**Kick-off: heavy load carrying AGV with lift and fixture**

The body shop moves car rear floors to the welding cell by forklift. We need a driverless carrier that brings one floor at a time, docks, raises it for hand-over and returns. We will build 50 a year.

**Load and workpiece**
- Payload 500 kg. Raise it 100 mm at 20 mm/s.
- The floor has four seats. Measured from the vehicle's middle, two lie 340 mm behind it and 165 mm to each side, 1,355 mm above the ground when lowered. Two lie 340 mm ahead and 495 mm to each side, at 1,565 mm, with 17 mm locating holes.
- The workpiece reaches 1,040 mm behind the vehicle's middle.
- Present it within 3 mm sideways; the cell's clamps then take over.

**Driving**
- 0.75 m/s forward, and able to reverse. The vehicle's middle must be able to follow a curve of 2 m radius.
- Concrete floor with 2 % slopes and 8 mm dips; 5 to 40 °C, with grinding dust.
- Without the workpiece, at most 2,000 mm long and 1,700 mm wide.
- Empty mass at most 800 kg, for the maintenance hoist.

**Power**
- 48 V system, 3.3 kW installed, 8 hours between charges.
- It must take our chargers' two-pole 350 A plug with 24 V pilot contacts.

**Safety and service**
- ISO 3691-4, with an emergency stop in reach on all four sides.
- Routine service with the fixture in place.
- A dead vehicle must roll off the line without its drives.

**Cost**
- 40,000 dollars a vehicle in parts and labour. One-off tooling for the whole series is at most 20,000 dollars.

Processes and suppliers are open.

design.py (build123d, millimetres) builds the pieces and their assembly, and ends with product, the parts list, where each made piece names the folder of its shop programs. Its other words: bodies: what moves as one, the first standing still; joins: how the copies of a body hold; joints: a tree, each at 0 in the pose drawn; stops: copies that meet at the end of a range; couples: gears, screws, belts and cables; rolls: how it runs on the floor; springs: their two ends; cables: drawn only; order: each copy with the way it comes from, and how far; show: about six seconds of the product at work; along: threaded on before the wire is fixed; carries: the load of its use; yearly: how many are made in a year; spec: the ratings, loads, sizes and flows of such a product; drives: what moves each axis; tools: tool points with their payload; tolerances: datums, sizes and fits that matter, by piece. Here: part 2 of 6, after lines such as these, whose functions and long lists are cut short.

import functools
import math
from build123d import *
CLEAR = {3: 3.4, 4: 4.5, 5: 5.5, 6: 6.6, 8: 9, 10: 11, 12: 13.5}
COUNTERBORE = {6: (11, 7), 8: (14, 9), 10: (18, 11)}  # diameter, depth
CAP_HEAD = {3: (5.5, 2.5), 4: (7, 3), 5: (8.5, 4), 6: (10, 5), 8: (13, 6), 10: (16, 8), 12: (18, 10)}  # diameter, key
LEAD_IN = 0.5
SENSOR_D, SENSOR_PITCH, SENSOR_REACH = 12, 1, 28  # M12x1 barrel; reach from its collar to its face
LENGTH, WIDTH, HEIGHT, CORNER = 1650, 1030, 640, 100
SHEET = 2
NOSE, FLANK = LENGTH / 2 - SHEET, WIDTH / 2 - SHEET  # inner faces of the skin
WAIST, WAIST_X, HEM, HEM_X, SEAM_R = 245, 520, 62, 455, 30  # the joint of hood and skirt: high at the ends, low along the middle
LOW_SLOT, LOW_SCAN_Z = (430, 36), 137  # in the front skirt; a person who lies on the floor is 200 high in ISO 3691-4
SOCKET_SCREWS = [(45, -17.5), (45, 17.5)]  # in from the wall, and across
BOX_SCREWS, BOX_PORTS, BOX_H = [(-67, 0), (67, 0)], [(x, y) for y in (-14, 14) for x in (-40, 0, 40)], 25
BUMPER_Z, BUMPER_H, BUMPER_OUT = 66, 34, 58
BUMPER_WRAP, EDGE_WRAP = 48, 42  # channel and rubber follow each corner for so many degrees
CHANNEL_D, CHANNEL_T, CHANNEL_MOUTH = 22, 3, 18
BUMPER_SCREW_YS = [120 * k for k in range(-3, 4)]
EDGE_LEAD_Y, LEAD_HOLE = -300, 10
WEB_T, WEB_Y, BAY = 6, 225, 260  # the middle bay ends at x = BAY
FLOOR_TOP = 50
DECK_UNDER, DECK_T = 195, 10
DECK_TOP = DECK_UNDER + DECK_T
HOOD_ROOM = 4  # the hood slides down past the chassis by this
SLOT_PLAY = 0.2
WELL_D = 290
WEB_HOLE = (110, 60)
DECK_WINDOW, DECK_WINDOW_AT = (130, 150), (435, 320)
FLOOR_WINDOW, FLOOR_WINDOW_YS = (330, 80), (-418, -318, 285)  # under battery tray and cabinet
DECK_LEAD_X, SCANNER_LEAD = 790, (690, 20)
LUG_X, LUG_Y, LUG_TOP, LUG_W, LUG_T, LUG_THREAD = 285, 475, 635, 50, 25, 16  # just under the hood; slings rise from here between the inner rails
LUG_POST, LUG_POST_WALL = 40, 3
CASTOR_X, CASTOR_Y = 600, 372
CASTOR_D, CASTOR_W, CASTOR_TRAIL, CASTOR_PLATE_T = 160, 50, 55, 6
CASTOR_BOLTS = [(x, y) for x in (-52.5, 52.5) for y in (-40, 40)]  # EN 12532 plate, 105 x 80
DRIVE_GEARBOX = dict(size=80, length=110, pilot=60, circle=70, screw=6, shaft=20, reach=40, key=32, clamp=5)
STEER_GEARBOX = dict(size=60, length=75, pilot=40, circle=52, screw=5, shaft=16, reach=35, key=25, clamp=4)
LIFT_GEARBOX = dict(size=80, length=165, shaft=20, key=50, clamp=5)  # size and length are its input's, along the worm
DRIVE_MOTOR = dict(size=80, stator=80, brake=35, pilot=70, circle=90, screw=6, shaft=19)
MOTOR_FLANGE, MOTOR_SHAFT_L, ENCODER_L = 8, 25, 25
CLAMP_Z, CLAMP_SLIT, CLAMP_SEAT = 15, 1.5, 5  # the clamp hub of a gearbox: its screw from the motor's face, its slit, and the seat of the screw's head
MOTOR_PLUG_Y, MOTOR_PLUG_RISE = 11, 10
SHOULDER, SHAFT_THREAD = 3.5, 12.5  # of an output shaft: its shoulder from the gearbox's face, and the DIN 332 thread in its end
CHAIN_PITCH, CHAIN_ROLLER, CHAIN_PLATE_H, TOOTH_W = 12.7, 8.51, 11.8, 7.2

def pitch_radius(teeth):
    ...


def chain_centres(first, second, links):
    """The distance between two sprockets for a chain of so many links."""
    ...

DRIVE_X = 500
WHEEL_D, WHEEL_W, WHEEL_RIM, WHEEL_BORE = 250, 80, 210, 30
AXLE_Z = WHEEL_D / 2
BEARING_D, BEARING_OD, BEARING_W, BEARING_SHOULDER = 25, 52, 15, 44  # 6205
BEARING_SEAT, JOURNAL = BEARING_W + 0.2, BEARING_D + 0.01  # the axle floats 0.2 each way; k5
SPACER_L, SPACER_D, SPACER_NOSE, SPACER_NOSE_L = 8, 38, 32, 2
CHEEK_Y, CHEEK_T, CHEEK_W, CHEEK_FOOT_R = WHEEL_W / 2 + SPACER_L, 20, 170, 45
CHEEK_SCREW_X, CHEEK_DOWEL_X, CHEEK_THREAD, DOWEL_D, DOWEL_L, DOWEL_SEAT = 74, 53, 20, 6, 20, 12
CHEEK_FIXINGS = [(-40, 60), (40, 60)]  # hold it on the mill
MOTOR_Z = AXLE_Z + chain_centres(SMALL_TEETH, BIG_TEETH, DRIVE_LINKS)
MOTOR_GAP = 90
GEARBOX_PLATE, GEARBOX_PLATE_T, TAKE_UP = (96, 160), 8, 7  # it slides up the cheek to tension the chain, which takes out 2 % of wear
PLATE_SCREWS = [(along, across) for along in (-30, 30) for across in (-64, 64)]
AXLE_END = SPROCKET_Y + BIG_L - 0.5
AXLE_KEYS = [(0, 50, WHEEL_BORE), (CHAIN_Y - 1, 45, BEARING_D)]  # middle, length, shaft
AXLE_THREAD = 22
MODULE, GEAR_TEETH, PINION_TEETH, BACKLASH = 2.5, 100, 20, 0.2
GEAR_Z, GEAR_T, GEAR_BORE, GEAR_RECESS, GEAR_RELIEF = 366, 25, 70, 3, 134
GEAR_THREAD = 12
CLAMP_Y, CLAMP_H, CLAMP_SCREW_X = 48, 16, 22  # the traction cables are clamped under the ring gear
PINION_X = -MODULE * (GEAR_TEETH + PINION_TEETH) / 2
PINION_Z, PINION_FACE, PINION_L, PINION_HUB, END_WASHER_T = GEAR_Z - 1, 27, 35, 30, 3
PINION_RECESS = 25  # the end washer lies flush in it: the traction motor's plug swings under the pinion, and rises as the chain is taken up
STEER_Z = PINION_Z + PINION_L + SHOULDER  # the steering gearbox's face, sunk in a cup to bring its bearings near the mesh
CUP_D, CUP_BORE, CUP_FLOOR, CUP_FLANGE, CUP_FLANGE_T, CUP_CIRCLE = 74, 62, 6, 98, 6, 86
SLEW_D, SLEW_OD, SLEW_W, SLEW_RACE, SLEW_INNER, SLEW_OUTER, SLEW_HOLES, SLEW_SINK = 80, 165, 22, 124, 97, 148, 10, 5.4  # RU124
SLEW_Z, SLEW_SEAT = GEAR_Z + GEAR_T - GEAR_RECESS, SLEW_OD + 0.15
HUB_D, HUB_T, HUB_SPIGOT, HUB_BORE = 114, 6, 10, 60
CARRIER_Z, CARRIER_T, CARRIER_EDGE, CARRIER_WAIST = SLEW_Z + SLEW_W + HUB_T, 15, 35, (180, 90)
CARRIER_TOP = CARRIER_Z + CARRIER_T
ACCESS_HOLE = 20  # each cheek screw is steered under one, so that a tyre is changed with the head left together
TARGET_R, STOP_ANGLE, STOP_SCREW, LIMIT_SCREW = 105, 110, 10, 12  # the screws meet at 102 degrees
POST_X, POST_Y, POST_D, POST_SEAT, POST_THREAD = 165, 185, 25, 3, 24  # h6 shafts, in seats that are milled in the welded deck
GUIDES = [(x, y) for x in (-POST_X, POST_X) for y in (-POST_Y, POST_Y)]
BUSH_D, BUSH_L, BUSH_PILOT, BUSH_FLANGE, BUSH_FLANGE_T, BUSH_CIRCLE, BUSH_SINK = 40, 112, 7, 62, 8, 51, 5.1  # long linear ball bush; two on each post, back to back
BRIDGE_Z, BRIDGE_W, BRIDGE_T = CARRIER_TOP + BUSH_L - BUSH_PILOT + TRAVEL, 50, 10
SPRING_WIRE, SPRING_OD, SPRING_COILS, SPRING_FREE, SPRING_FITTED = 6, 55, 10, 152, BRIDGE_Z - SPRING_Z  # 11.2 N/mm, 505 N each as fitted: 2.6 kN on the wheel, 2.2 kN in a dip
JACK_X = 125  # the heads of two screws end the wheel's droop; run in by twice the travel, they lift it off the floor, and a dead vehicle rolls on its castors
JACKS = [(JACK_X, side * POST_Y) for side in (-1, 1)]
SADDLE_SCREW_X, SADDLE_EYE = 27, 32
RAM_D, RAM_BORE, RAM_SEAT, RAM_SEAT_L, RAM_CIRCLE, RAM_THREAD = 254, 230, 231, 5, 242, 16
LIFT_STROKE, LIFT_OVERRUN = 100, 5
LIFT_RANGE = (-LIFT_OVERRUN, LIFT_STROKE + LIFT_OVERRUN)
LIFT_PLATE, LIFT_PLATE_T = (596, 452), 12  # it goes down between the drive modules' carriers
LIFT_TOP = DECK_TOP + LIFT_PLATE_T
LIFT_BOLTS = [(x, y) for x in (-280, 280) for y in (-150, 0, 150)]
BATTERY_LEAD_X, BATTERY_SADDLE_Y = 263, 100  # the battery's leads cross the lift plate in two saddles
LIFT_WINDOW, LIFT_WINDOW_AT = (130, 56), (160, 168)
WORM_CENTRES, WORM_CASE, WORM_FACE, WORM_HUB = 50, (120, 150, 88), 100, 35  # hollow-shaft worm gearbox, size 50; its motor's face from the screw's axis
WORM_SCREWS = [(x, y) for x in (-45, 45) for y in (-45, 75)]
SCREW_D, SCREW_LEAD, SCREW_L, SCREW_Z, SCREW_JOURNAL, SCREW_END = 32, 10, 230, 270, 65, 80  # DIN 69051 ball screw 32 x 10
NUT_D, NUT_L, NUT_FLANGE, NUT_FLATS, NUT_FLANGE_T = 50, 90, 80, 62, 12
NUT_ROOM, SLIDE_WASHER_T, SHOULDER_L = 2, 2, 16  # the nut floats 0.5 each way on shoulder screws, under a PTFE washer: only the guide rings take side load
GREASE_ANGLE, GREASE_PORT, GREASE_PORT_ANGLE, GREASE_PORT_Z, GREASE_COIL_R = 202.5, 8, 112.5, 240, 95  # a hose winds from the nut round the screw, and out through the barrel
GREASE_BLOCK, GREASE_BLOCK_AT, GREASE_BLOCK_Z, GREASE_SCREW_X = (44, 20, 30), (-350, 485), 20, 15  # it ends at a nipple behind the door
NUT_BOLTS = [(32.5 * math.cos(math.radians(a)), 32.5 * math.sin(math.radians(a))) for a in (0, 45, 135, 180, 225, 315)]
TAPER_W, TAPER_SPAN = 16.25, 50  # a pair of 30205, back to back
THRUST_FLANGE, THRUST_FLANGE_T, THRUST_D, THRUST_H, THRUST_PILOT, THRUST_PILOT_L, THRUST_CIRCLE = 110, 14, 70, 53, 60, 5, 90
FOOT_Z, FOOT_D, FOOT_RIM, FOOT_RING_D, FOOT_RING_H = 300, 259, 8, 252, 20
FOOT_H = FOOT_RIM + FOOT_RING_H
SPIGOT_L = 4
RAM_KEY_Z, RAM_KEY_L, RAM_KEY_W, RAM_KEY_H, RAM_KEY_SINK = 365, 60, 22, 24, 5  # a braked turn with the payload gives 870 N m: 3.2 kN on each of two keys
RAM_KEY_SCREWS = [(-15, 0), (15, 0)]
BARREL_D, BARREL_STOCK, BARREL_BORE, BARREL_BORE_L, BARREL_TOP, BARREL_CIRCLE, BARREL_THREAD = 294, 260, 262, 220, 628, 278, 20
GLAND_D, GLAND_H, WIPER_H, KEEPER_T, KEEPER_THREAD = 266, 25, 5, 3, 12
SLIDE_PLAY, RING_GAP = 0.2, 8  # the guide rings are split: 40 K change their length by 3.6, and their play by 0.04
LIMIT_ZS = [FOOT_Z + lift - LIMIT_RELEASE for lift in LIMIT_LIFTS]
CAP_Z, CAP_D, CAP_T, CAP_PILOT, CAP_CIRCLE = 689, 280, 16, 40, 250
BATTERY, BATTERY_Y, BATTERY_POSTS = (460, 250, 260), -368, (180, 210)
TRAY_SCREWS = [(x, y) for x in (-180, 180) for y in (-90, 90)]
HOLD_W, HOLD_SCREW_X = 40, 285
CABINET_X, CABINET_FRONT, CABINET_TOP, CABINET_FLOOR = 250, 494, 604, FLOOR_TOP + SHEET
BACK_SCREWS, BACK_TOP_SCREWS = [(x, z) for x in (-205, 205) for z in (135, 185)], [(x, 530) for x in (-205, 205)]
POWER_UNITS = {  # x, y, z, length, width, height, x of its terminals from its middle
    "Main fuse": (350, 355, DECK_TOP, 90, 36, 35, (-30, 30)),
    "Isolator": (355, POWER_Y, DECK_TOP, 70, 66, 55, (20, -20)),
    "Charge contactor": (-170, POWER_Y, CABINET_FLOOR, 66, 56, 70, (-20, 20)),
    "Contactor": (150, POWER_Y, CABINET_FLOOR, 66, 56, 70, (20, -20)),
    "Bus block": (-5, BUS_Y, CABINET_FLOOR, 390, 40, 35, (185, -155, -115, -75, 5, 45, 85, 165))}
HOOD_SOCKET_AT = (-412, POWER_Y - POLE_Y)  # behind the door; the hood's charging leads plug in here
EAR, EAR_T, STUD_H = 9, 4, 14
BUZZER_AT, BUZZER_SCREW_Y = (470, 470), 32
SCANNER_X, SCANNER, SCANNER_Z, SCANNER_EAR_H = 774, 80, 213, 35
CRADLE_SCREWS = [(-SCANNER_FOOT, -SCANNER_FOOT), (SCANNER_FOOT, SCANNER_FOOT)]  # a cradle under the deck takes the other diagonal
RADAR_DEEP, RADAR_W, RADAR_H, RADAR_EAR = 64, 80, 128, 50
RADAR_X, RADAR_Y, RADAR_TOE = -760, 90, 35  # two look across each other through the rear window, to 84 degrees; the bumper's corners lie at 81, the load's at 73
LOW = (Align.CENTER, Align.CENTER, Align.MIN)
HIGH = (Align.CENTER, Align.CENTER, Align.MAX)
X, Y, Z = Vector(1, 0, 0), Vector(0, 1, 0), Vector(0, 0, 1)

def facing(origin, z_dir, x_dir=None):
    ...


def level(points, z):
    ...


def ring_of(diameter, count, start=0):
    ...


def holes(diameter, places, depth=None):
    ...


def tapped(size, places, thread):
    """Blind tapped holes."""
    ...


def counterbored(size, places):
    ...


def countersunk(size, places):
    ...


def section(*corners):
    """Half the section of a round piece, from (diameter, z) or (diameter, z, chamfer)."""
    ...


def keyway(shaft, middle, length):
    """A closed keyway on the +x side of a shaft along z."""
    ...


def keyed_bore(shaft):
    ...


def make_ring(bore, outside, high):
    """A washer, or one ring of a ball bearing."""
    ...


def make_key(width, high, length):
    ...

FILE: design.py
def make_switch_key():
    with BuildPart() as key:
        revolve(section((0, 11), (19, 11), (19, 13, 0.6), (0, 13)), Axis.Z)
        with BuildSketch(Plane.YZ):
            with Locations((0, 18)):
                Rectangle(8, 10)
            with Locations((0, 32)):
                RectangleRounded(24, 20, 7)
        extrude(amount=1, both=True)
    return key.part


def make_aerial():
    with BuildPart() as aerial:
        revolve(section((0, -14), (16, -14), (16, 0), (50, 0), (50, 16, 5), (0, 16)), Axis.Z)
    return aerial.part


def make_junction_box():
    """Six M12 plugs on top, and the trunk's at the -x end."""
    with BuildPart() as box:
        with BuildSketch():
            RectangleRounded(150, 60, 10)
        extrude(amount=BOX_H)
        with Locations(*level(BOX_PORTS, BOX_H)):
            Cylinder(8, 20, align=LOW)
        with Locations(facing((-75, 15, BOX_H / 2), -X)):
            Cylinder(8, 24)
        holes(CLEAR[3], BOX_SCREWS)
    return box.part


# ======== Bumpers
BUMPER_RUN = WIDTH - 2 * CORNER


def channel_outline():
    """Outward from the skirt, and up."""
    d, h, t, mouth = CHANNEL_D, BUMPER_H / 2, CHANNEL_T, CHANNEL_MOUTH / 2
    half = [(0, -h), (d, -h), (d, -mouth), (d - t, -mouth), (d - t, t - h), (t, t - h)]
    return half + [(x, -y) for x, y in reversed(half)]


def wrapped(outline, wrap):
    """A section that runs across the end of the body, which lies on x = 0, and follows both corners."""
    with BuildPart() as bar:
        extrude(outline, BUMPER_RUN / 2, both=True)
        for side in (-1, 1):
            revolve(outline.moved(Pos(0, side * BUMPER_RUN / 2)), Axis((-CORNER, side * BUMPER_RUN / 2, 0), side * Z), wrap)
    return bar.part


CHANNEL_SCREWS, CHANNEL_LEAD = [facing((CHANNEL_T, y, 0), X) for y in BUMPER_SCREW_YS], facing((CHANNEL_T, EDGE_LEAD_Y, 0), X)


def make_bumper_channel():
    with BuildSketch(Plane.XZ) as outline:
        Polygon(*channel_outline(), align=None)
    with BuildPart() as channel:
        add(wrapped(outline.sketch, BUMPER_WRAP))
        holes(CLEAR[5], CHANNEL_SCREWS, CHANNEL_T)
        holes(LEAD_HOLE, [CHANNEL_LEAD], CHANNEL_T)
    return channel.part


def make_safety_edge():
    """A hollow rubber profile round a switch strip, with sealed ends; its foot is a tight fit in the channel."""
    with BuildSketch(Plane.XZ) as outline:
        with Locations((CHANNEL_D, 0)):
            Rectangle(BUMPER_OUT - CHANNEL_D, BUMPER_H, align=(Align.MIN, Align.CENTER))
            fillet(outline.vertices().group_by(Axis.X)[-1], BUMPER_H / 2 - 1)
            Rectangle(CHANNEL_T, CHANNEL_MOUTH, align=(Align.MAX, Align.CENTER))
        with Locations((CHANNEL_D - CHANNEL_T, 0)):
            Rectangle(9, BUMPER_H - 2 * CHANNEL_T, align=(Align.MAX, Align.CENTER))
    with BuildPart() as edge:
        add(wrapped(outline.sketch, EDGE_WRAP))
        with Locations(facing((BUMPER_OUT - BUMPER_H / 2, 0, 0), Y)):
            Cylinder(BUMPER_H / 2 - 4, BUMPER_RUN, mode=Mode.SUBTRACT)
    return edge.part


# ======== Chassis
def ears(*names):
    """Where the screws of these power units lie."""
    return [(x, y + side * (wide / 2 + EAR)) for name in names for x, y, _, _, wide, _, _ in [POWER_UNITS[name]] for side in (-1, 1)]


CABINET_UNITS, DECK_UNITS = ([name for name, unit in POWER_UNITS.items() if unit[2] == z] for z in (CABINET_FLOOR, DECK_TOP))
FLOOR_THREADS = {6: [(x, BATTERY_Y + y) for x, y in TRAY_SCREWS], 5: ears(*CABINET_UNITS)}
HOOD_SOCKET_SCREWS = [(HOOD_SOCKET_AT[0] + x, HOOD_SOCKET_AT[1] + y) for x, y in SOCKET_SCREWS]
RADARS = [Pos(RADAR_X, side * RADAR_Y, DECK_TOP) * Rot(0, 0, 180 + side * RADAR_TOE) for side in (1, -1)]
RADAR_EARS, GREASE_SCREWS = [(0, -RADAR_EAR), (0, RADAR_EAR)], [(-GREASE_SCREW_X, 0), (GREASE_SCREW_X, 0)]
RADAR_SCREWS = [tuple((radar * Pos(*at)).position)[:2] for radar in RADARS for at in RADAR_EARS]
GREASE_BLOCK_SCREWS = [(GREASE_BLOCK_AT[0] + x, GREASE_BLOCK_AT[1]) for x, _ in GREASE_SCREWS]
DECK_THREADS = {10: [at for at in LIFT_BOLTS if at[0] > 0], 8: [(HOLD_SCREW_X, side * BATTERY_Y) for side in (-1, 1)],  # one deck serves both ends
                6: [(SCANNER_X + x, side * y) for x, y in CRADLE_SCREWS for side in (-1, 1)] + [(-x, -y) for x, y in HOOD_SOCKET_SCREWS],
                5: ears(*DECK_UNITS) + [(-x, -y) for x, y in RADAR_SCREWS + GREASE_BLOCK_SCREWS],
                4: [(BUZZER_AT[0] + side * BUZZER_SCREW_Y, BUZZER_AT[1]) for side in (-1, 1)]}
POST_SEATS = [(DRIVE_X + x, y, DECK_T) for x, y in GUIDES]
WEB_H = DECK_UNDER - FLOOR_TOP
END_X = NOSE - WEB_T
BUMPER_THREADS = [(y, BUMPER_Z) for y in BUMPER_SCREW_YS]


def make_floor_plate():
    with BuildPart() as plate:
        with BuildSketch():
            Rectangle(2 * BAY + 20, 2 * FLANK)
            RectangleRounded(440, 300, 40, mode=Mode.SUBTRACT)  # the lift's gearmotor is reached from below
            with Locations(*[(0, y) for y in FLOOR_WINDOW_YS]):
                RectangleRounded(*FLOOR_WINDOW, 20, mode=Mode.SUBTRACT)
        extrude(amount=WEB_T)
        for size, places in FLOOR_THREADS.items():
            holes(size, places)
    return plate.part


def make_long_web():
    """Drawn flat, with y as the height above the floor."""
    with BuildPart() as web:
        with BuildSketch():
            with Locations((0, FLOOR_TOP)):
                Rectangle(2 * END_X, WEB_H, align=(Align.CENTER, Align.MIN))
                Rectangle(2 * (BAY - WEB_T) - SLOT_PLAY, WEB_H + DECK_T, align=(Align.CENTER, Align.MIN))  # carries the lift plate
            with Locations((0, FLOOR_TOP + WEB_H / 2)):
                with GridLocations(2 * BAY - WEB_T, 0, 2, 1):  # halving joints with the cross webs
                    Rectangle(WEB_T + SLOT_PLAY, WEB_H, align=(Align.CENTER, Align.MIN), mode=Mode.SUBTRACT)
                with GridLocations(440, 0, 3, 1), GridLocations(170, 0, 2, 1):
                    SlotOverall(*WEB_HOLE, mode=Mode.SUBTRACT)
        extrude(amount=WEB_T)
        holes(6, BACK_SCREWS)
    return web.part


def make_cross_web():
    with BuildPart() as web:
        with BuildSketch():
            with Locations((0, FLOOR_TOP + WEB_H / 2)):
                Rectangle(2 * (FLANK - HOOD_ROOM), WEB_H)
                with GridLocations(2 * WEB_Y, 0, 2, 1):
                    Rectangle(WEB_T + SLOT_PLAY, WEB_H, align=(Align.CENTER, Align.MAX), mode=Mode.SUBTRACT)
                with GridLocations(CASTOR_Y, 0, 3, 1):
                    SlotOverall(*WEB_HOLE, mode=Mode.SUBTRACT)
        extrude(amount=WEB_T)
    return web.part


def make_end_plate():
    with BuildPart() as plate:
        with BuildSketch():
            with Locations((0, FLOOR_TOP + WEB_H / 2)):
                Rectangle(WIDTH - 2 * CORNER, WEB_H)
            with Locations((0, LOW_SCAN_Z)):
                RectangleRounded(LOW_SLOT[0], LOW_SLOT[1] + 10, 5, mode=Mode.SUBTRACT)
                with GridLocations(640, 0, 2, 1):
                    SlotOverall(*WEB_HOLE, mode=Mode.SUBTRACT)
        extrude(amount=WEB_T)
        holes(5, BUMPER_THREADS)
        holes(LEAD_HOLE, [(EDGE_LEAD_Y, BUMPER_Z)])
    return plate.part


def make_wheel_guard():
    with BuildPart() as guard:
        Box(2 * WEB_Y - WEB_T, WEB_H, SHEET, align=LOW)
    return guard.part


def make_deck():
    with BuildPart() as deck:
        with BuildSketch():
            RectangleRounded(2 * NOSE, 2 * FLANK, CORNER - SHEET)
            with Locations((BAY - WEB_T, 0)):
                Rectangle(LENGTH, WIDTH, align=(Align.MIN, Align.CENTER), mode=Mode.INTERSECT)
            with GridLocations(0, 2 * FLANK, 1, 2):
                Rectangle(2 * WAIST_X, 2 * HOOD_ROOM, mode=Mode.SUBTRACT)
            with Locations((DECK_WINDOW_AT[0], 0)), GridLocations(0, 2 * DECK_WINDOW_AT[1], 1, 2):
                RectangleRounded(*DECK_WINDOW, 30, mode=Mode.SUBTRACT)
        extrude(amount=DECK_T)
        holes(WELL_D, [(DRIVE_X, 0)])
        with Locations(*POST_SEATS):
            CounterBoreHole(CLEAR[12] / 2, POST_D / 2, POST_SEAT)
        holes(CLEAR[10], [(CASTOR_X + x, side * CASTOR_Y + y) for side in (-1, 1) for x, y in CASTOR_BOLTS])
        holes(LEAD_HOLE, [(DECK_LEAD_X, EDGE_LEAD_Y), SCANNER_LEAD])
        for size, places in DECK_THREADS.items():
            holes(size, places)
    return deck.part


LUG_POST_L = LUG_TOP - LUG_T - DECK_TOP


def make_lifting_post():
    with BuildPart() as post:
        with BuildSketch():
            RectangleRounded(LUG_POST, LUG_POST, 2 * LUG_POST_WALL)
            RectangleRounded(LUG_POST - 2 * LUG_POST_WALL, LUG_POST - 2 * LUG_POST_WALL, LUG_POST_WALL, mode=Mode.SUBTRACT)
        extrude(amount=LUG_POST_L)
    return post.part


def make_lifting_lug():
    """Caps a post, and takes a DIN 580 M16 eye bolt."""
    with BuildPart() as lug:
        Box(LUG_W, LUG_W, LUG_T, align=LOW)
        Hole(LUG_THREAD / 2)
    return lug.part


CASTOR_AXLE = facing((-CASTOR_TRAIL, 0, CASTOR_D / 2 - DECK_UNDER), Y)


def make_castor_plate():
    with BuildPart() as plate:
        with BuildSketch():
            RectangleRounded(140, 110, 10)
        extrude(amount=-CASTOR_PLATE_T)
        revolve(section((0, -26), (21, -26), (21, -22.2), (14, -22.2), (14, -10.5), (79, -10.5), (62, -CASTOR_PLATE_T), (0, -CASTOR_PLATE_T)), Axis.Z)  # upper race and king pin
        holes(CLEAR[10], CASTOR_BOLTS)
    return plate.part


def make_castor_fork():
    with BuildPart() as fork:
        with BuildSketch(Plane.XZ):
            Polygon((43, -18), (-40, -18), (-40, -36), (-72, -110), (-64, -130), (-44, -130), (43, -32), align=None)
        extrude(amount=35.5, both=True)
        with Locations((0, 0, -22)):
            Box(200, 59, 200, align=HIGH, mode=Mode.SUBTRACT)
        with Locations((0, 0, -18)):  # lower race
            Cone(43, 39.5, 7.3, align=LOW)
        holes(14.2, [(0, 0, 0)], 30)
        with Locations(CASTOR_AXLE):
            Cylinder(6, 84)
    return fork.part


def make_castor_wheel():
    with BuildPart() as wheel:
        with Locations(CASTOR_AXLE):
            Cylinder(CASTOR_D / 2, CASTOR_W)
            fillet(wheel.edges().filter_by(GeomType.CIRCLE), 6)
            with Locations((0, 0, -CASTOR_W / 2), (0, 0, CASTOR_W / 2)):
                Cylinder(56, 24, mode=Mode.SUBTRACT)
            Cylinder(13, 58.6)
            Hole(6.1)
    return wheel.part


# ======== Gearmotors, sprockets and chains
def bolt_circle(unit):
    return ring_of(unit["circle"], 4, 45)


def clamp_screw(box, motor):
    """The seat of the screw that draws a gearbox's input hub shut."""
    return facing((motor["shaft"] / 2 + box["clamp"] / 2 + 2, CLAMP_SEAT, CLAMP_Z - box["length"]), Y)


def make_gearbox_case(box, motor):
    """The output face lies on z = 0, the shaft points to +z."""
    size, length = box["size"], box["length"]
    with BuildPart() as case:
        revolve(section((0, 3), (box["pilot"], 3, LEAD_IN), (box["pilot"], 0), (size, 0, 1), (size, -length), (0, -length)), Axis.Z)
        with BuildSketch(Plane.XY.offset(-length)):  # motor adapter
            RectangleRounded(size, size, 4)
        extrude(amount=30)
        revolve(section((0, 3), (box["shaft"] + 5.1, 3), (box["shaft"] + 5.1, -15), (0.75 * size, -15), (0.75 * size, 30 - length), (0.45 * size, 30 - length), (0.45 * size, 26 - length),
                        (motor["pilot"], 26 - length), (motor["pilot"], -length), (0, -length)), Axis.Z, mode=Mode.SUBTRACT)
        holes(box["screw"], bolt_circle(box), 13)
        holes(motor["screw"], level(bolt_circle(motor), -length), 15)
        holes(10, [clamp_screw(box, motor) * Pos(0, 0, size / 2)], size / 2)  # for the key
    return case.part


def key_middle(box):
    return box["reach"] - 3 - box["key"] / 2


def make_gearbox_output(box):
    """Shaft and planet carrier."""
    drum, sun, back = 0.75 * box["size"] - 1, 0.2 * box["size"] + 1, 33 - box["length"]
    with BuildPart() as output:
        revolve(section((0, box["reach"]), (box["shaft"], box["reach"], LEAD_IN), (box["shaft"], SHOULDER), (box["shaft"] + 5, SHOULDER), (box["shaft"] + 5, -15.1), (drum, -15.1), (drum, back), (sun, back), (sun, -25), (0, -25)), Axis.Z)
        extrude(keyway(box["shaft"], key_middle(box), box["key"]), box["shaft"], mode=Mode.SUBTRACT)
        holes(box["screw"], [(0, 0, box["reach"])], SHAFT_THREAD)
    return output.part


def make_gearbox_input(box, motor):
    """Sun shaft or worm, with the slit hub that clamps the motor's shaft."""
    neck, hub, sun, length, screw = 0.45 * box["size"] - 0.1, 0.6 * box["size"], 0.2 * box["size"], box["length"], clamp_screw(box, motor)
    with BuildPart() as sun_shaft:
        revolve(section((0, -26), (sun, -26), (sun, 32 - length), (neck + 4, 32 - length), (neck + 4, 30.1 - length), (neck, 30.1 - length), (neck, 25 - length), (hub, 25 - length), (hub, 5 - length),
                        (motor["shaft"], 5 - length, LEAD_IN), (motor["shaft"], MOTOR_SHAFT_L + 1 - length), (0, MOTOR_SHAFT_L + 1 - length)), Axis.Z)
        with Locations((0, 0, 5 - length)):
            Box(hub, CLAMP_SLIT, 20, align=(Align.MIN, Align.CENTER, Align.MIN), mode=Mode.SUBTRACT)
        holes(box["clamp"], [screw], hub)
        holes(CLEAR[box["clamp"]], [screw], CLAMP_SEAT)
        with Locations(screw):
            Cylinder(CAP_HEAD[box["clamp"]][0] / 2 + 0.2, hub, align=LOW, mode=Mode.SUBTRACT)
    return sun_shaft.part


WORM = facing((WORM_FACE - LIFT_GEARBOX["length"], WORM_CENTRES, -WORM_CASE[2] / 2), -X, Y)
WORM_FLANGE = WORM * Pos(0, 0, -LIFT_GEARBOX["length"])
WORM_D, WORM_WHEEL_W = 0.2 * LIFT_GEARBOX["size"], 24
WORM_WHEEL_D = 2 * WORM_CENTRES - WORM_D - 1


def make_worm_case():
    """About the hollow shaft; its top lies on z = 0, and its spigot closes the thrust bearings' housing from below."""
    size, (long, wide, high) = LIFT_GEARBOX["size"], WORM_CASE
    with BuildPart() as case:
        with BuildSketch():
            with Locations((0, (wide - long) / 2)):
                RectangleRounded(long, wide, 10)
        extrude(amount=-high)
        Cylinder(THRUST_PILOT / 2, 3, align=LOW)
        with BuildSketch(Plane(WORM_FLANGE)):  # motor adapter
            RectangleRounded(size, size, 4)
        extrude(amount=WORM_FACE - long / 2 + 10)
        with Locations(WORM_FLANGE):
            for bore, deep in (DRIVE_MOTOR["pilot"], 26), (0.45 * size, 30), (WORM_D + 1, LIFT_GEARBOX["length"] - 25):
                Cylinder(bore / 2, deep, align=LOW, mode=Mode.SUBTRACT)
            with Locations((0, 0, 30)):
                Cylinder(0.45 * size / 2 + 3, 3, align=LOW, mode=Mode.SUBTRACT)
        with Locations((0, 0, -high / 2)):
            Cylinder(WORM_WHEEL_D / 2 + 0.5, WORM_WHEEL_W + 0.2, mode=Mode.SUBTRACT)
        Hole(WORM_HUB / 2 + 0.05)
        holes(CLEAR[8], WORM_SCREWS)
        holes(DRIVE_MOTOR["screw"], [WORM_FLANGE * Pos(x, y) for x, y in bolt_circle(DRIVE_MOTOR)], 15)
        holes(10, [WORM * clamp_screw(LIFT_GEARBOX, DRIVE_MOTOR) * Pos(0, 0, size / 2)], size / 2)  # for the key
    return case.part


def make_worm_wheel():
    """With its hollow shaft."""
    high = WORM_CASE[2]
    with BuildPart() as wheel:
        with Locations((0, 0, -high / 2)):
            Cylinder(WORM_HUB / 2, high - 1)
            Cylinder(WORM_WHEEL_D / 2, WORM_WHEEL_W)
        extrude(keyed_bore(LIFT_GEARBOX["shaft"]), -high, mode=Mode.SUBTRACT)
    return wheel.part


def motor_outline(motor, z):
    with BuildSketch(Plane.XY.offset(z)) as outline:
        Rectangle(motor["size"], motor["size"])
        with Locations(*ring_of(motor["circle"] + motor["size"] / 8, 4, 45)):  # room for the screws
            Circle(motor["size"] / 7.5 + 1, mode=Mode.SUBTRACT)
    return outline.sketch


def motor_plugs(motor):
    """The mouths of the power plug and the encoder plug, which face the shaft."""
    x = motor["size"] / 2 + MOTOR_PLUG_RISE
    return (x, MOTOR_PLUG_Y, 28 - motor["stator"]), (x, -MOTOR_PLUG_Y, -motor["stator"] - motor["brake"] - 2)


def motor_plug(mouth):
    with Locations(mouth):
        Box(2 * MOTOR_PLUG_RISE - 2, 16, 20, align=HIGH)
        with Locations((-3, 0, -4)):
            Box(2 * MOTOR_PLUG_RISE - 2, 12, 14, align=HIGH)


def make_motor_stator(motor):
    with BuildPart() as stator:
        extrude(motor_outline(motor, 0), -motor["stator"])
        with BuildSketch():
            RectangleRounded(motor["size"], motor["size"], 4)
        extrude(amount=-MOTOR_FLANGE)
        Cylinder(motor["pilot"] / 2, 3, align=LOW)
        motor_plug(motor_plugs(motor)[0])
        with Locations((0, 0, -12)):
            Cylinder(motor["size"] / 4 + 0.5, motor["stator"] - 24, align=HIGH, mode=Mode.SUBTRACT)
        Hole(motor["shaft"] / 2 + 0.05)
        holes(CLEAR[motor["screw"]], bolt_circle(motor))
    return stator.part


def make_motor_rotor(motor):
    shaft, magnets, tail = motor["shaft"], motor["size"] / 2, -motor["stator"] - motor["brake"] - 10
    with BuildPart() as rotor:
        revolve(section((0, MOTOR_SHAFT_L), (shaft, MOTOR_SHAFT_L, LEAD_IN), (shaft, -12.1), (magnets, -12.1), (magnets, 12.1 - motor["stator"]), (shaft, 12.1 - motor["stator"]), (shaft, tail), (0, tail)), Axis.Z)
    return rotor.part


def make_motor_brake(motor):
    with BuildPart() as brake:
        extrude(motor_outline(motor, -motor["stator"]), -motor["brake"])
        chamfer(brake.faces().sort_by(Axis.Z)[-1].edges(), 1)
        Hole(motor["shaft"] / 2 + 0.5)
    return brake.part


def make_motor_encoder(motor):
    top = -motor["stator"] - motor["brake"]
    with BuildPart() as encoder:
        extrude(motor_outline(motor, top), -ENCODER_L)
        motor_plug(motor_plugs(motor)[1])
        holes(motor["shaft"] + 1, [(0, 0, top)], 12)
    return encoder.part


def make_sprocket(teeth, hub, length, bore, set_screw):
    """The teeth are centred on z = 0; a hub with a set screw points to +z, one without stands out on both sides. The keyway and a tooth gap lie on +x."""
    pitch, seat = pitch_radius(teeth), 0.51 * CHAIN_ROLLER
    with BuildPart() as sprocket:
        with BuildSketch():
            Circle(pitch + 2.6)
            with PolarLocations(pitch, teeth):
                Circle(seat, mode=Mode.SUBTRACT)
                Polygon((-1.7, -0.92 * seat), (4, -1.55 * seat), (4, 1.55 * seat), (-1.7, 0.92 * seat), align=None, mode=Mode.SUBTRACT)
        extrude(amount=TOOTH_W / 2, both=True)
        with Locations((0, 0, (length - TOOTH_W) / 2 if set_screw else 0)):
            Cylinder(hub / 2, length)
        extrude(keyed_bore(bore), length, both=True, mode=Mode.SUBTRACT)
        if set_screw:
            holes(6, [facing((0, hub / 2, length / 2), Y)], hub / 2)
    return sprocket.part


def make_chain(first, second, links):
    """A closed chain; the first sprocket turns about the origin, the second lies on +x."""
    r1, r2, centres = pitch_radius(first), pitch_radius(second), chain_centres(first, second, links)
    lean = math.asin((r1 - r2) / centres)
    wrap, run = first * (0.5 + lean / math.pi) / 2, centres * math.cos(lean) / CHAIN_PITCH  # in pitches
    pins = []
    for k in range(links // 2 + 1):
        if k <= wrap:
            pins.append(Vector(-r1, 0).rotate(Axis.Z, -360 * k / first))
        elif k < wrap + run:
            pins.append(Vector(math.sin(lean), math.cos(lean)) * r1 + Vector(math.cos(lean), -math.sin(lean)) * (k - wrap) * CHAIN_PITCH)
        else:
            pins.append(Vector(centres, 0) + Vector(r2, 0).rotate(Axis.Z, 360 * (links / 2 - k) / second))
    pins += [Vector(p.X, -p.Y) for p in pins[-2:0:-1]]
    plates = [Location((p + q) / 2, (0, 0, math.degrees(math.atan2(q.Y - p.Y, q.X - p.X)))) for p, q in zip(pins, pins[1:] + pins[:1])]
    with BuildPart() as chain:
        for row, z, high in ((plates[::2], 3.9, CHAIN_PLATE_H), (plates[1::2], 5.6, CHAIN_PLATE_H - 1)):
            with BuildSketch(Plane.XY.offset(z), Plane.XY.offset(-z - 1.7)):
                with Locations(*row):
                    SlotCenterToCenter(CHAIN_PITCH, high)
            extrude(amount=1.7)
        with Locations(*pins):
            Cylinder(CHAIN_ROLLER / 2, 7.8)
    return chain.part


# ======== Drive module
def make_wheel_centre():
    w = WHEEL_W / 2
    with BuildPart() as centre:
        revolve(section((0, -w), (64, -w), (70, -7), (WHEEL_RIM - 26, -7), (WHEEL_RIM - 18, -w), (WHEEL_RIM, -w), (WHEEL_RIM, w), (WHEEL_RIM - 18, w), (WHEEL_RIM - 26, 7), (70, 7), (64, w), (0, w)), Axis.Z)
        extrude(keyed_bore(WHEEL_BORE), WHEEL_W, both=True, mode=Mode.SUBTRACT)
        holes(28, ring_of(128, 6))
    return centre.part


def make_wheel_tyre():
    with BuildPart() as tyre:
        Cylinder(WHEEL_D / 2, WHEEL_W)
        fillet(tyre.edges().filter_by(GeomType.CIRCLE), 6)
        Hole(WHEEL_RIM / 2)
    return tyre.part


AXLE_TAIL, SPROCKET_SEAT = -CHEEK_Y - BEARING_W - 1, BEARING_D - 0.02


def make_axle():
    """Along z, with the sprocket's end on +z."""
    w, seat = WHEEL_W / 2, WHEEL_BORE - 0.02
    with BuildPart() as axle:
        revolve(section((0, AXLE_TAIL), (JOURNAL, AXLE_TAIL, 1), (JOURNAL, -CHEEK_Y), (SPACER_NOSE, -CHEEK_Y), (SPACER_NOSE, SPACER_NOSE_L - CHEEK_Y), (SPACER_D, SPACER_NOSE_L - CHEEK_Y, LEAD_IN), (SPACER_D, -w),
                        (seat, -w), (seat, w - 0.5, 1), (JOURNAL, w - 0.5), (JOURNAL, CHEEK_Y + BEARING_W), (SPROCKET_SEAT, CHEEK_Y + BEARING_W), (SPROCKET_SEAT, AXLE_END, 1), (0, AXLE_END)), Axis.Z)
        for middle, length, shaft in AXLE_KEYS:
            extrude(keyway(shaft, middle, length), shaft, mode=Mode.SUBTRACT)
        tapped(10, [(0, 0, AXLE_END)], AXLE_THREAD)
    return axle.part


def make_axle_spacer():
    """Its nose, on +z, bears on a bearing's inner ring only."""
    step, bore = SPACER_L - SPACER_NOSE_L, BEARING_D + 0.2
    with BuildPart() as spacer:
        revolve(section((bore, 0), (SPACER_D, 0), (SPACER_D, step, LEAD_IN), (SPACER_NOSE, step), (SPACER_NOSE, SPACER_L), (bore, SPACER_L, LEAD_IN)), Axis.Z)
    return spacer.part


CHEEK_H, CHEEK_MOTOR = GEAR_Z - AXLE_Z, MOTOR_Z - AXLE_Z
CHEEK_SCREWS = [facing((side * CHEEK_SCREW_X, CHEEK_H, CHEEK_T / 2), Y) for side in (-1, 1)]
CHEEK_PLATE_SCREWS = [(across, CHEEK_MOTOR + along) for along, across in PLATE_SCREWS]
CHEEK_DOWELS = [facing((side * CHEEK_DOWEL_X, CHEEK_H, CHEEK_T / 2), Y) for side in (-1, 1)]


def make_motor_cheek():
    """A side of the fork, drawn flat about the axle, with the face toward the wheel on top."""
    knee = CHEEK_MOTOR - MOTOR_GAP / 2
    with BuildPart() as plate:
        with BuildSketch() as outline:
            Polygon((-CHEEK_FOOT_R, -CHEEK_FOOT_R), (CHEEK_FOOT_R, -CHEEK_FOOT_R), (CHEEK_W / 2, knee), (CHEEK_W / 2, CHEEK_H), (-CHEEK_W / 2, CHEEK_H), (-CHEEK_W / 2, knee), align=None)
            fillet(outline.vertices().filter_by_position(Axis.Y, -CHEEK_H, knee + 1), 35)
            with Locations((0, knee)):  # the gearmotor passes here
                RectangleRounded(MOTOR_GAP, CHEEK_H, 10, align=(Align.CENTER, Align.MIN), mode=Mode.SUBTRACT)
        extrude(amount=CHEEK_T)
        with Locations((0, 0, CHEEK_T)):
            CounterBoreHole(BEARING_SHOULDER / 2, BEARING_OD / 2, BEARING_SEAT)
        chamfer(plate.faces().sort_by(Axis.Z)[-1].inner_wires().edges(), LEAD_IN)
        holes(CLEAR[6], CHEEK_FIXINGS)
        tapped(10, CHEEK_SCREWS, CHEEK_THREAD)
        holes(DOWEL_D, CHEEK_DOWELS, DOWEL_SEAT)
    return plate.part


def make_chain_cheek():
    with BuildPart() as plate:
        add(make_motor_cheek())
        holes(8, CHEEK_PLATE_SCREWS)
    return plate.part


def make_gearbox_plate():
    """About the gearbox's pilot, with x upward; as drawn it can go down 1."""
    with BuildPart() as plate:
        with BuildSketch():
            RectangleRounded(*GEARBOX_PLATE, 8)
            with Locations((1 - TAKE_UP / 2, 0)), Locations(*PLATE_SCREWS):
                SlotCenterToCenter(TAKE_UP, CLEAR[8], mode=Mode.SUBTRACT)
        extrude(amount=GEARBOX_PLATE_T)
        Hole(DRIVE_GEARBOX["pilot"] / 2)
        holes(CLEAR[6], bolt_circle(DRIVE_GEARBOX))
    return plate.part


def tip_diameter(teeth):
    return MODULE * (teeth + 2)


def spur_outline(teeth):
    """Involute teeth of 20 degrees, with a tooth on +x."""
    pressure = math.radians(20)
    pitch = MODULE * teeth / 2
    base, root, tip = pitch * math.cos(pressure), pitch - 1.25 * MODULE, pitch + MODULE

    def flank(r, side, tooth):
        roll = math.acos(min(base / r, 1))
        turn = 2 * math.pi * tooth / teeth + side * ((math.pi * MODULE / 2 - BACKLASH) / (2 * pitch) + math.tan(pressure) - pressure - math.tan(roll) + roll)
        return r * math.cos(turn), r * math.sin(turn)

    start = max(base, root)
    with BuildSketch() as outline:
        with BuildLine():
            for k in range(teeth):
                for side in (-1, 1):
                    ThreePointArc(flank(start, side, k), flank((start + tip) / 2, side, k), flank(tip, side, k))
                    if root < start:
                        Line(flank(root, side, k), flank(start, side, k))
                RadiusArc(flank(tip, -1, k), flank(tip, 1, k), -tip)
                Line(flank(root, 1, k), flank(root, -1, k + 1))
        make_face()
    return outline.sketch


CHEEK_MID = CHEEK_Y + CHEEK_T / 2
GEAR_SCREWS = [(x, y) for x in (-CHEEK_SCREW_X, CHEEK_SCREW_X) for y in (-CHEEK_MID, CHEEK_MID)]
GEAR_DOWELS = [(x, y) for x in (-CHEEK_DOWEL_X, CHEEK_DOWEL_X) for y in (-CHEEK_MID, CHEEK_MID)]

SLEW_OUTER_SCREWS, SLEW_INNER_SCREWS = ring_of(SLEW_OUTER, SLEW_HOLES), ring_of(SLEW_INNER, SLEW_HOLES)
CLAMP_SCREWS = [(-CLAMP_SCREW_X, CLAMP_Y), (CLAMP_SCREW_X, CLAMP_Y)]


def make_ring_gear():
    """The fork's head: cheeks below, the slewing bearing's outer ring in the recess above."""
    seat = GEAR_T - GEAR_RECESS
    with BuildPart() as gear:
        extrude(spur_outline(GEAR_TEETH), GEAR_T)
        revolve(section((0, 0), (GEAR_BORE + 4, 0), (GEAR_BORE, 2), (GEAR_BORE, seat - 1), (GEAR_RELIEF, seat - 1), (GEAR_RELIEF, seat), (SLEW_SEAT, seat), (SLEW_SEAT, GEAR_T - LEAD_IN),
                        (SLEW_SEAT + 2 * LEAD_IN, GEAR_T), (0, GEAR_T)), Axis.Z, mode=Mode.SUBTRACT)
        holes(CLEAR[10], GEAR_SCREWS)
        holes(COUNTERBORE[10][0], level(GEAR_SCREWS, GEAR_T), GEAR_RECESS + COUNTERBORE[10][1])
        holes(DOWEL_D, GEAR_DOWELS)
        tapped(5, level(SLEW_OUTER_SCREWS, seat), GEAR_THREAD)
        tapped(5, [facing((x, y, 0), -Z) for x, y in CLAMP_SCREWS], GEAR_THREAD)
        holes(STOP_SCREW, [(TARGET_R, 0)])
    return gear.part


def make_cable_clamp():
    """It hangs from z = 0, about the steering axis, and grips the power cable and the encoder cable."""
    with BuildPart() as clamp:
        with Locations((0, CLAMP_Y, 0)):
            Box(2 * CLAMP_SCREW_X + 12, 14, CLAMP_H, align=HIGH)
        for side, cable_d in (-1, 9), (1, 6):
            holes(cable_d, [facing((side * MOTOR_PLUG_Y, CLAMP_Y, -CLAMP_H / 2), Y)])
        holes(CLEAR[5], CLAMP_SCREWS)
    return clamp.part


def make_pinion():
    with BuildPart() as pinion:
        extrude(spur_outline(PINION_TEETH), PINION_FACE)
        revolve(section((0, 0), (PINION_HUB, 0), (PINION_HUB, PINION_L, 1), (0, PINION_L)), Axis.Z)
        Cylinder(PINION_RECESS / 2, END_WASHER_T, align=LOW, mode=Mode.SUBTRACT)
        extrude(keyed_bore(STEER_GEARBOX["shaft"]), PINION_L, mode=Mode.SUBTRACT)
    return pinion.part


def make_slew_outer_ring():
    race, mid = SLEW_RACE + 0.5, SLEW_W / 2
    with BuildPart() as ring:
        revolve(section((race, 0), (SLEW_OD, 0, 1), (SLEW_OD, SLEW_W, 1), (race, SLEW_W), (race, mid + 6.2), (race + 12.4, mid), (race, mid - 6.2)), Axis.Z)
        with Locations(*level(SLEW_OUTER_SCREWS, SLEW_W)):
            CounterBoreHole(CLEAR[5] / 2, 4.75, SLEW_SINK)
    return ring.part


def make_slew_inner_ring():
    race, mid = SLEW_RACE - 0.5, SLEW_W / 2
    with BuildPart() as ring:
        revolve(section((SLEW_D, 0, 1), (race, 0), (race, mid - 6.2), (SLEW_RACE, mid - 6.2), (SLEW_RACE + 12.4, mid), (SLEW_RACE, mid + 6.2), (race, mid + 6.2), (race, SLEW_W), (SLEW_D, SLEW_W, 1)), Axis.Z)
        holes(5, SLEW_INNER_SCREWS)
    return ring.part


def make_slew_hub():
    """Centres the bearing under the carrier; the traction cables twist in its bore."""
    spigot, top = SLEW_D - 0.03, HUB_T + HUB_SPIGOT
    with BuildPart() as hub:
        revolve(section((HUB_BORE, -HUB_SPIGOT, 2), (spigot, -HUB_SPIGOT, 1), (spigot, 0), (HUB_D, 0), (HUB_D, HUB_T), (spigot, HUB_T), (spigot, top, 1), (HUB_BORE, top, 2)), Axis.Z)
        holes(CLEAR[5], SLEW_INNER_SCREWS)
    return hub.part


STOP_PINS = [(TARGET_R * math.cos(math.radians(STOP_ANGLE)), side * TARGET_R * math.sin(math.radians(STOP_ANGLE))) for side in (-1, 1)]
CUP_DEPTH, CUP_SCREWS = CARRIER_TOP - STEER_Z, ring_of(CUP_CIRCLE, 3)
CARRIER_CUP_SCREWS = [(PINION_X + x, y) for x, y in CUP_SCREWS]
BUSH_SCREWS = ring_of(BUSH_CIRCLE, 4, 45)
CARRIER_BUSH_SCREWS = [(x + dx, y + dy) for x, y in GUIDES for dx, dy in ring_of(BUSH_CIRCLE, 8)]  # every other one from below
ACCESS_HOLES = ring_of(2 * round(math.hypot(CHEEK_SCREW_X, CHEEK_MID)), 2, 90)


def make_carrier():
    with BuildPart() as carrier:
        with BuildSketch():
            RectangleRounded(2 * (POST_X + CARRIER_EDGE), 2 * (POST_Y + CARRIER_EDGE), CARRIER_EDGE)
            with GridLocations(0, 2 * (POST_Y + CARRIER_EDGE), 1, 2):
                RectangleRounded(CARRIER_WAIST[0], 2 * CARRIER_WAIST[1], 50, mode=Mode.SUBTRACT)
        extrude(amount=CARRIER_T)
        Hole(SLEW_D / 2)
        holes(BUSH_D, GUIDES)
        holes(CUP_D, [(PINION_X, 0)])
        holes(ACCESS_HOLE, ACCESS_HOLES)
        holes(CLEAR[5], SLEW_INNER_SCREWS)
        holes(5, CARRIER_BUSH_SCREWS + CARRIER_CUP_SCREWS)
        holes(LIMIT_SCREW, STOP_PINS)
        holes(12, JACKS)
        holes(SENSOR_D, [(TARGET_R, 0)])
    return carrier.part


def make_gearbox_cup():
    """The steering gearbox's face stands on z = 0."""
    seat, top, pilot = CUP_D - 0.03, CUP_DEPTH + CUP_FLANGE_T, STEER_GEARBOX["pilot"]
    with BuildPart() as cup:
        revolve(section((pilot, -CUP_FLOOR), (seat, -CUP_FLOOR, 1), (seat, CUP_DEPTH), (CUP_FLANGE, CUP_DEPTH), (CUP_FLANGE, top, LEAD_IN), (CUP_BORE, top, 1), (CUP_BORE, 0), (pilot, 0, LEAD_IN)), Axis.Z)
        holes(CLEAR[5], CUP_SCREWS + bolt_circle(STEER_GEARBOX))
    return cup.part


POST_Z = DECK_TOP - POST_SEAT
POST_L = BRIDGE_Z - POST_Z


def make_guide_post():
    with BuildPart() as post:
        revolve(section((0, 0), (POST_D, 0, LEAD_IN), (POST_D, POST_L, 1), (0, POST_L)), Axis.Z)
        tapped(12, [facing((0, 0, 0), -Z)], POST_THREAD)
        tapped(10, [(0, 0, POST_L)], POST_THREAD)
    return post.part


def make_guide_bush():
    """Its flange lies on z = 0. An upper one guides the spring, and its rim is the suspension's upper stop."""
    bore, top, body = POST_D + 0.04, BUSH_L - BUSH_PILOT, BUSH_D - 0.01
    with BuildPart() as bush:
        revolve(section((bore, -BUSH_PILOT), (body, -BUSH_PILOT, 0.8), (body, 0), (BUSH_FLANGE, 0), (BUSH_FLANGE, BUSH_FLANGE_T), (body, BUSH_FLANGE_T), (body, top, 0.8), (34, top), (34, top - 1.2), (bore, top - 1.2)), Axis.Z)
        with Locations(*level(BUSH_SCREWS, BUSH_FLANGE_T)):
            CounterBoreHole(CLEAR[5] / 2, 4.5, BUSH_SINK)
    return bush.part


def make_spring():
    return make_ring(SPRING_OD - 2 * SPRING_WIRE, SPRING_OD, SPRING_FITTED)


SADDLE_SCREWS = [(-SADDLE_SCREW_X, 0), (SADDLE_SCREW_X, 0)]


def make_bridge():
    with BuildPart() as bridge:
        with BuildSketch():
            SlotCenterToCenter(2 * POST_X, BRIDGE_W)
        extrude(amount=BRIDGE_T)
        holes(CLEAR[10], [(-POST_X, 0), (POST_X, 0)])
        holes(CLEAR[12], [(JACK_X, 0)])
        holes(5, SADDLE_SCREWS)
    return bridge.part


def make_hood_saddle():
    with BuildPart() as saddle:
        Box(70, 20, 4, align=LOW)
        Box(42, 20, 44, align=LOW)
        with BuildSketch(Plane.XZ):
            with Locations((0, SADDLE_EYE)):
                SlotOverall(36, 14)
        extrude(amount=20, both=True, mode=Mode.SUBTRACT)
    return saddle.part


def make_cable_saddle():
    with BuildPart() as saddle:
        add(make_hood_saddle())
        holes(CLEAR[5], SADDLE_SCREWS)
    return saddle.part


# ======== Lift
THRUST_SCREWS, BARREL_SCREWS, KEEPER_SCREWS = ring_of(THRUST_CIRCLE, 4, 45), ring_of(BARREL_CIRCLE, 8), ring_of(BARREL_CIRCLE + 2, 4, 45)
BARREL_DOWELS = ring_of(BARREL_CIRCLE, 2, 157.5)
RAM_SCREWS, CAP_SCREWS = ring_of(RAM_CIRCLE, 6), ring_of(CAP_CIRCLE, 6, 30)
CAP_DOWELS = ring_of(RAM_CIRCLE, 2, 15)
BATTERY_SADDLES = [(BATTERY_LEAD_X, side * BATTERY_SADDLE_Y) for side in (-1, 1)]
BATTERY_SADDLE_SCREWS = [(x + dx, y) for x, y in BATTERY_SADDLES for dx, _ in SADDLE_SCREWS]


def make_lift_plate():
    with BuildPart() as plate:
        with BuildSketch():
            RectangleRounded(*LIFT_PLATE, 20)
            with GridLocations(2 * LIFT_WINDOW_AT[0], 2 * LIFT_WINDOW_AT[1], 2, 2):  # the motor's cables pass through one
                RectangleRounded(*LIFT_WINDOW, 20, mode=Mode.SUBTRACT)
        extrude(amount=LIFT_PLATE_T)
        Hole(THRUST_PILOT / 2)
        holes(8, THRUST_SCREWS + WORM_SCREWS)
        holes(5, BATTERY_SADDLE_SCREWS)
        holes(DOWEL_D, BARREL_DOWELS)
        holes(CLEAR[8], BARREL_SCREWS)
        holes(CLEAR[10], LIFT_BOLTS)
    return plate.part


def make_thrust_housing():
    upper = SCREW_Z - LIFT_TOP - TAPER_W
    lower, pilot, seat = upper - TAPER_SPAN + 2 * TAPER_W, THRUST_PILOT - 0.03, BEARING_OD - 0.04
    with BuildPart() as housing:
        revolve(section((seat, -THRUST_PILOT_L, LEAD_IN), (pilot, -THRUST_PILOT_L, LEAD_IN), (pilot, 0), (THRUST_FLANGE, 0), (THRUST_FLANGE, THRUST_FLANGE_T, 1), (THRUST_D, THRUST_FLANGE_T), (THRUST_D, THRUST_H, 1),
                        (seat, THRUST_H, LEAD_IN), (seat, upper), (BEARING_SHOULDER, upper), (BEARING_SHOULDER, lower), (seat, lower)), Axis.Z)
        holes(CLEAR[8], THRUST_SCREWS)
    return housing.part


def make_taper_cup():
    with BuildPart() as cup:
        revolve(section((41, 0), (BEARING_OD, 0, 1), (BEARING_OD, 13), (47.4, 13)), Axis.Z)
    return cup.part


def make_taper_cone():
    with BuildPart() as cone:
        revolve(section((BEARING_D, 1.25), (33, 1.25), (33, 2.5), (42.1, 2.5), (47.3, 13), (38, 14.5), (38, TAPER_W), (BEARING_D, TAPER_W, 1)), Axis.Z)
    return cone.part


SCREW_KEY_Z = -SCREW_JOURNAL - SCREW_END / 2


def make_ball_screw():
    end, shaft = -SCREW_JOURNAL - SCREW_END, LIFT_GEARBOX["shaft"]
    with BuildPart() as screw:
        revolve(section((0, end), (shaft, end, LEAD_IN), (shaft, -SCREW_JOURNAL), (BEARING_D, -SCREW_JOURNAL, 1), (BEARING_D, 0), (SCREW_D, 0), (SCREW_D, SCREW_L, 1.5), (0, SCREW_L)), Axis.Z)
        extrude(keyway(shaft, SCREW_KEY_Z, LIFT_GEARBOX["key"]), shaft, mode=Mode.SUBTRACT)
    return screw.part


GREASE_SEAT = Rot(0, 0, GREASE_ANGLE) * facing((NUT_FLANGE / 2, 0, -NUT_FLANGE_T / 2), X, Y)


def make_ball_nut():
    with BuildPart() as nut:
        Cylinder(NUT_FLANGE / 2, NUT_FLANGE_T, align=HIGH)
        Box(NUT_FLANGE, NUT_FLATS, NUT_FLANGE_T, align=HIGH, mode=Mode.INTERSECT)
        revolve(section((0, 0), (NUT_D - 0.02, 0), (NUT_D - 0.02, NUT_L - NUT_FLANGE_T, 0.8), (0, NUT_L - NUT_FLANGE_T)), Axis.Z)
        Hole(SCREW_D / 2 + 0.2)
        holes(CLEAR[8], NUT_BOLTS)
        holes(6, [GREASE_SEAT], 8)
    return nut.part


def make_slide_washer():
    """Between the nut's flange and the ram's foot: 3.5 N/mm2 with the payload."""
    with BuildPart() as washer:
        with BuildSketch():
            Circle(NUT_FLANGE / 2)
        extrude(amount=SLIDE_WASHER_T)
        Hole((NUT_D + NUT_ROOM) / 2)
        holes(CLEAR[8], NUT_BOLTS)
    return washer.part


GREASE_MOUTHS = [facing((0, side * GREASE_BLOCK[1] / 2, GREASE_BLOCK_Z), side * Y, Z) for side in (1, -1)]  # nipple, hose


def make_grease_block():
    with BuildPart() as block:
        Box(*GREASE_BLOCK, align=LOW)
        holes(6, GREASE_MOUTHS[:1], GREASE_BLOCK[1])
        holes(CLEAR[5], GREASE_SCREWS)
    return block.part


def make_lock_nut():
    with BuildPart() as nut:
        revolve(section((BEARING_D, 0), (32, 0), (38, 2), (38, 7), (BEARING_D, 7)), Axis.Z)
        with PolarLocations(19, 4):
            Box(4, 5, 20, mode=Mode.SUBTRACT)
    return nut.part


NUT_THREAD = 14


def make_ram_foot():
    spigot, top, bore = RAM_SEAT - 0.1, FOOT_H + SPIGOT_L, NUT_D + NUT_ROOM
    with BuildPart() as foot:
        revolve(section((bore, 0, LEAD_IN), (FOOT_D, 0), (FOOT_D, FOOT_RIM), (FOOT_RING_D - 0.1, FOOT_RIM), (FOOT_RING_D - 0.1, FOOT_H, LEAD_IN), (spigot, FOOT_H), (spigot, top, 1), (bore, top)), Axis.Z)
        holes(CLEAR[6], RAM_SCREWS)
        tapped(6, [facing((x, y, 0), -Z) for x, y in NUT_BOLTS], NUT_THREAD)
    return foot.part


def wear_ring(bore, outside, high):
    """Split on -x, away from the keys and the sensors."""
    with BuildPart() as ring:
        revolve(section((bore, 0), (outside, 0), (outside, high, LEAD_IN), (bore, high, LEAD_IN)), Axis.Z)
        Box(outside, RING_GAP, high, align=(Align.MAX, Align.CENTER, Align.MIN), mode=Mode.SUBTRACT)
    return ring.part


def make_foot_ring():
    return wear_ring(FOOT_RING_D, BARREL_BORE - SLIDE_PLAY, FOOT_RING_H)


def make_gland_ring():
    return wear_ring(RAM_D + SLIDE_PLAY, GLAND_D - 0.1, GLAND_H - WIPER_H)


def make_wiper():
    lip = RAM_D - 0.4
    with BuildPart() as wiper:
        revolve(section((RAM_D + 4, 0), (GLAND_D, 0), (GLAND_D, WIPER_H), (lip, WIPER_H), (lip, WIPER_H - 1)), Axis.Z)
    return wiper.part


RAM_L = CAP_Z - FOOT_Z - FOOT_H
RAM_KEYS = [facing((0, side * (RAM_D / 2 - RAM_KEY_SINK), RAM_KEY_Z - FOOT_Z - FOOT_H), side * Y, Z) for side in (-1, 1)]


def make_ram():
    with BuildPart() as ram:
        revolve(section((RAM_SEAT, 0), (RAM_D, 0), (RAM_D, RAM_L, 1), (RAM_SEAT, RAM_L), (RAM_SEAT, RAM_L - RAM_SEAT_L), (RAM_BORE, RAM_L - RAM_SEAT_L), (RAM_BORE, RAM_SEAT_L), (RAM_SEAT, RAM_SEAT_L)), Axis.Z)
        tapped(6, level(RAM_SCREWS, RAM_L) + [facing((x, y, 0), -Z) for x, y in RAM_SCREWS], RAM_THREAD)
        holes(DOWEL_D, level(CAP_DOWELS, RAM_L), DOWEL_SEAT + 2)
        for seat in RAM_KEYS:
            with BuildSketch(Plane(seat)):
                SlotOverall(RAM_KEY_L, RAM_KEY_W)
            extrude(amount=RAM_KEY_H, mode=Mode.SUBTRACT)
            holes(6, [seat * Pos(x, y) for x, y in RAM_KEY_SCREWS], (RAM_D - RAM_BORE) / 2)
    return ram.part


def make_ram_key():
    """Runs in a slot of the barrel: it keeps the ram from turning, and the slot's ends are the lift's stops."""
    with BuildPart() as key:
        add(make_key(RAM_KEY_W, RAM_KEY_H, RAM_KEY_L))
        counterbored(6, level(RAM_KEY_SCREWS, RAM_KEY_H))
    return key.part


def make_ram_cap():
    spigot, pilot = RAM_SEAT - 0.1, CAP_PILOT - 0.6  # the pilot enters a laser-cut hole
    with BuildPart() as cap:
        revolve(section((0, -SPIGOT_L), (spigot, -SPIGOT_L, 1), (spigot, 0), (CAP_D, 0), (CAP_D, CAP_T, LEAD_IN), (pilot, CAP_T), (pilot, CAP_T + SPIGOT_L, 1), (0, CAP_T + SPIGOT_L)), Axis.Z)
        countersunk(6, level(RAM_SCREWS, CAP_T))
        holes(8, CAP_SCREWS)
        holes(DOWEL_D, CAP_DOWELS)
    return cap.part


BARREL_L = BARREL_TOP - LIFT_TOP
LIMIT_PORTS = [facing((BARREL_D / 2, 0, z - LIFT_TOP), X) for z in LIMIT_ZS]
BARREL_PORT = Rot(0, 0, GREASE_PORT_ANGLE) * facing((BARREL_D / 2, 0, GREASE_PORT_Z - LIFT_TOP), X)
BARREL_SLOT, BARREL_WALL = (RAM_KEY_L + LIFT_RANGE[1] - LIFT_RANGE[0], RAM_KEY_W + SLIDE_PLAY), (BARREL_D - BARREL_STOCK) / 2
BARREL_SLOTS = [facing((0, side * BARREL_D / 2, RAM_KEY_Z + LIFT_STROKE / 2 - LIFT_TOP), side * Y, Z) for side in (-1, 1)]
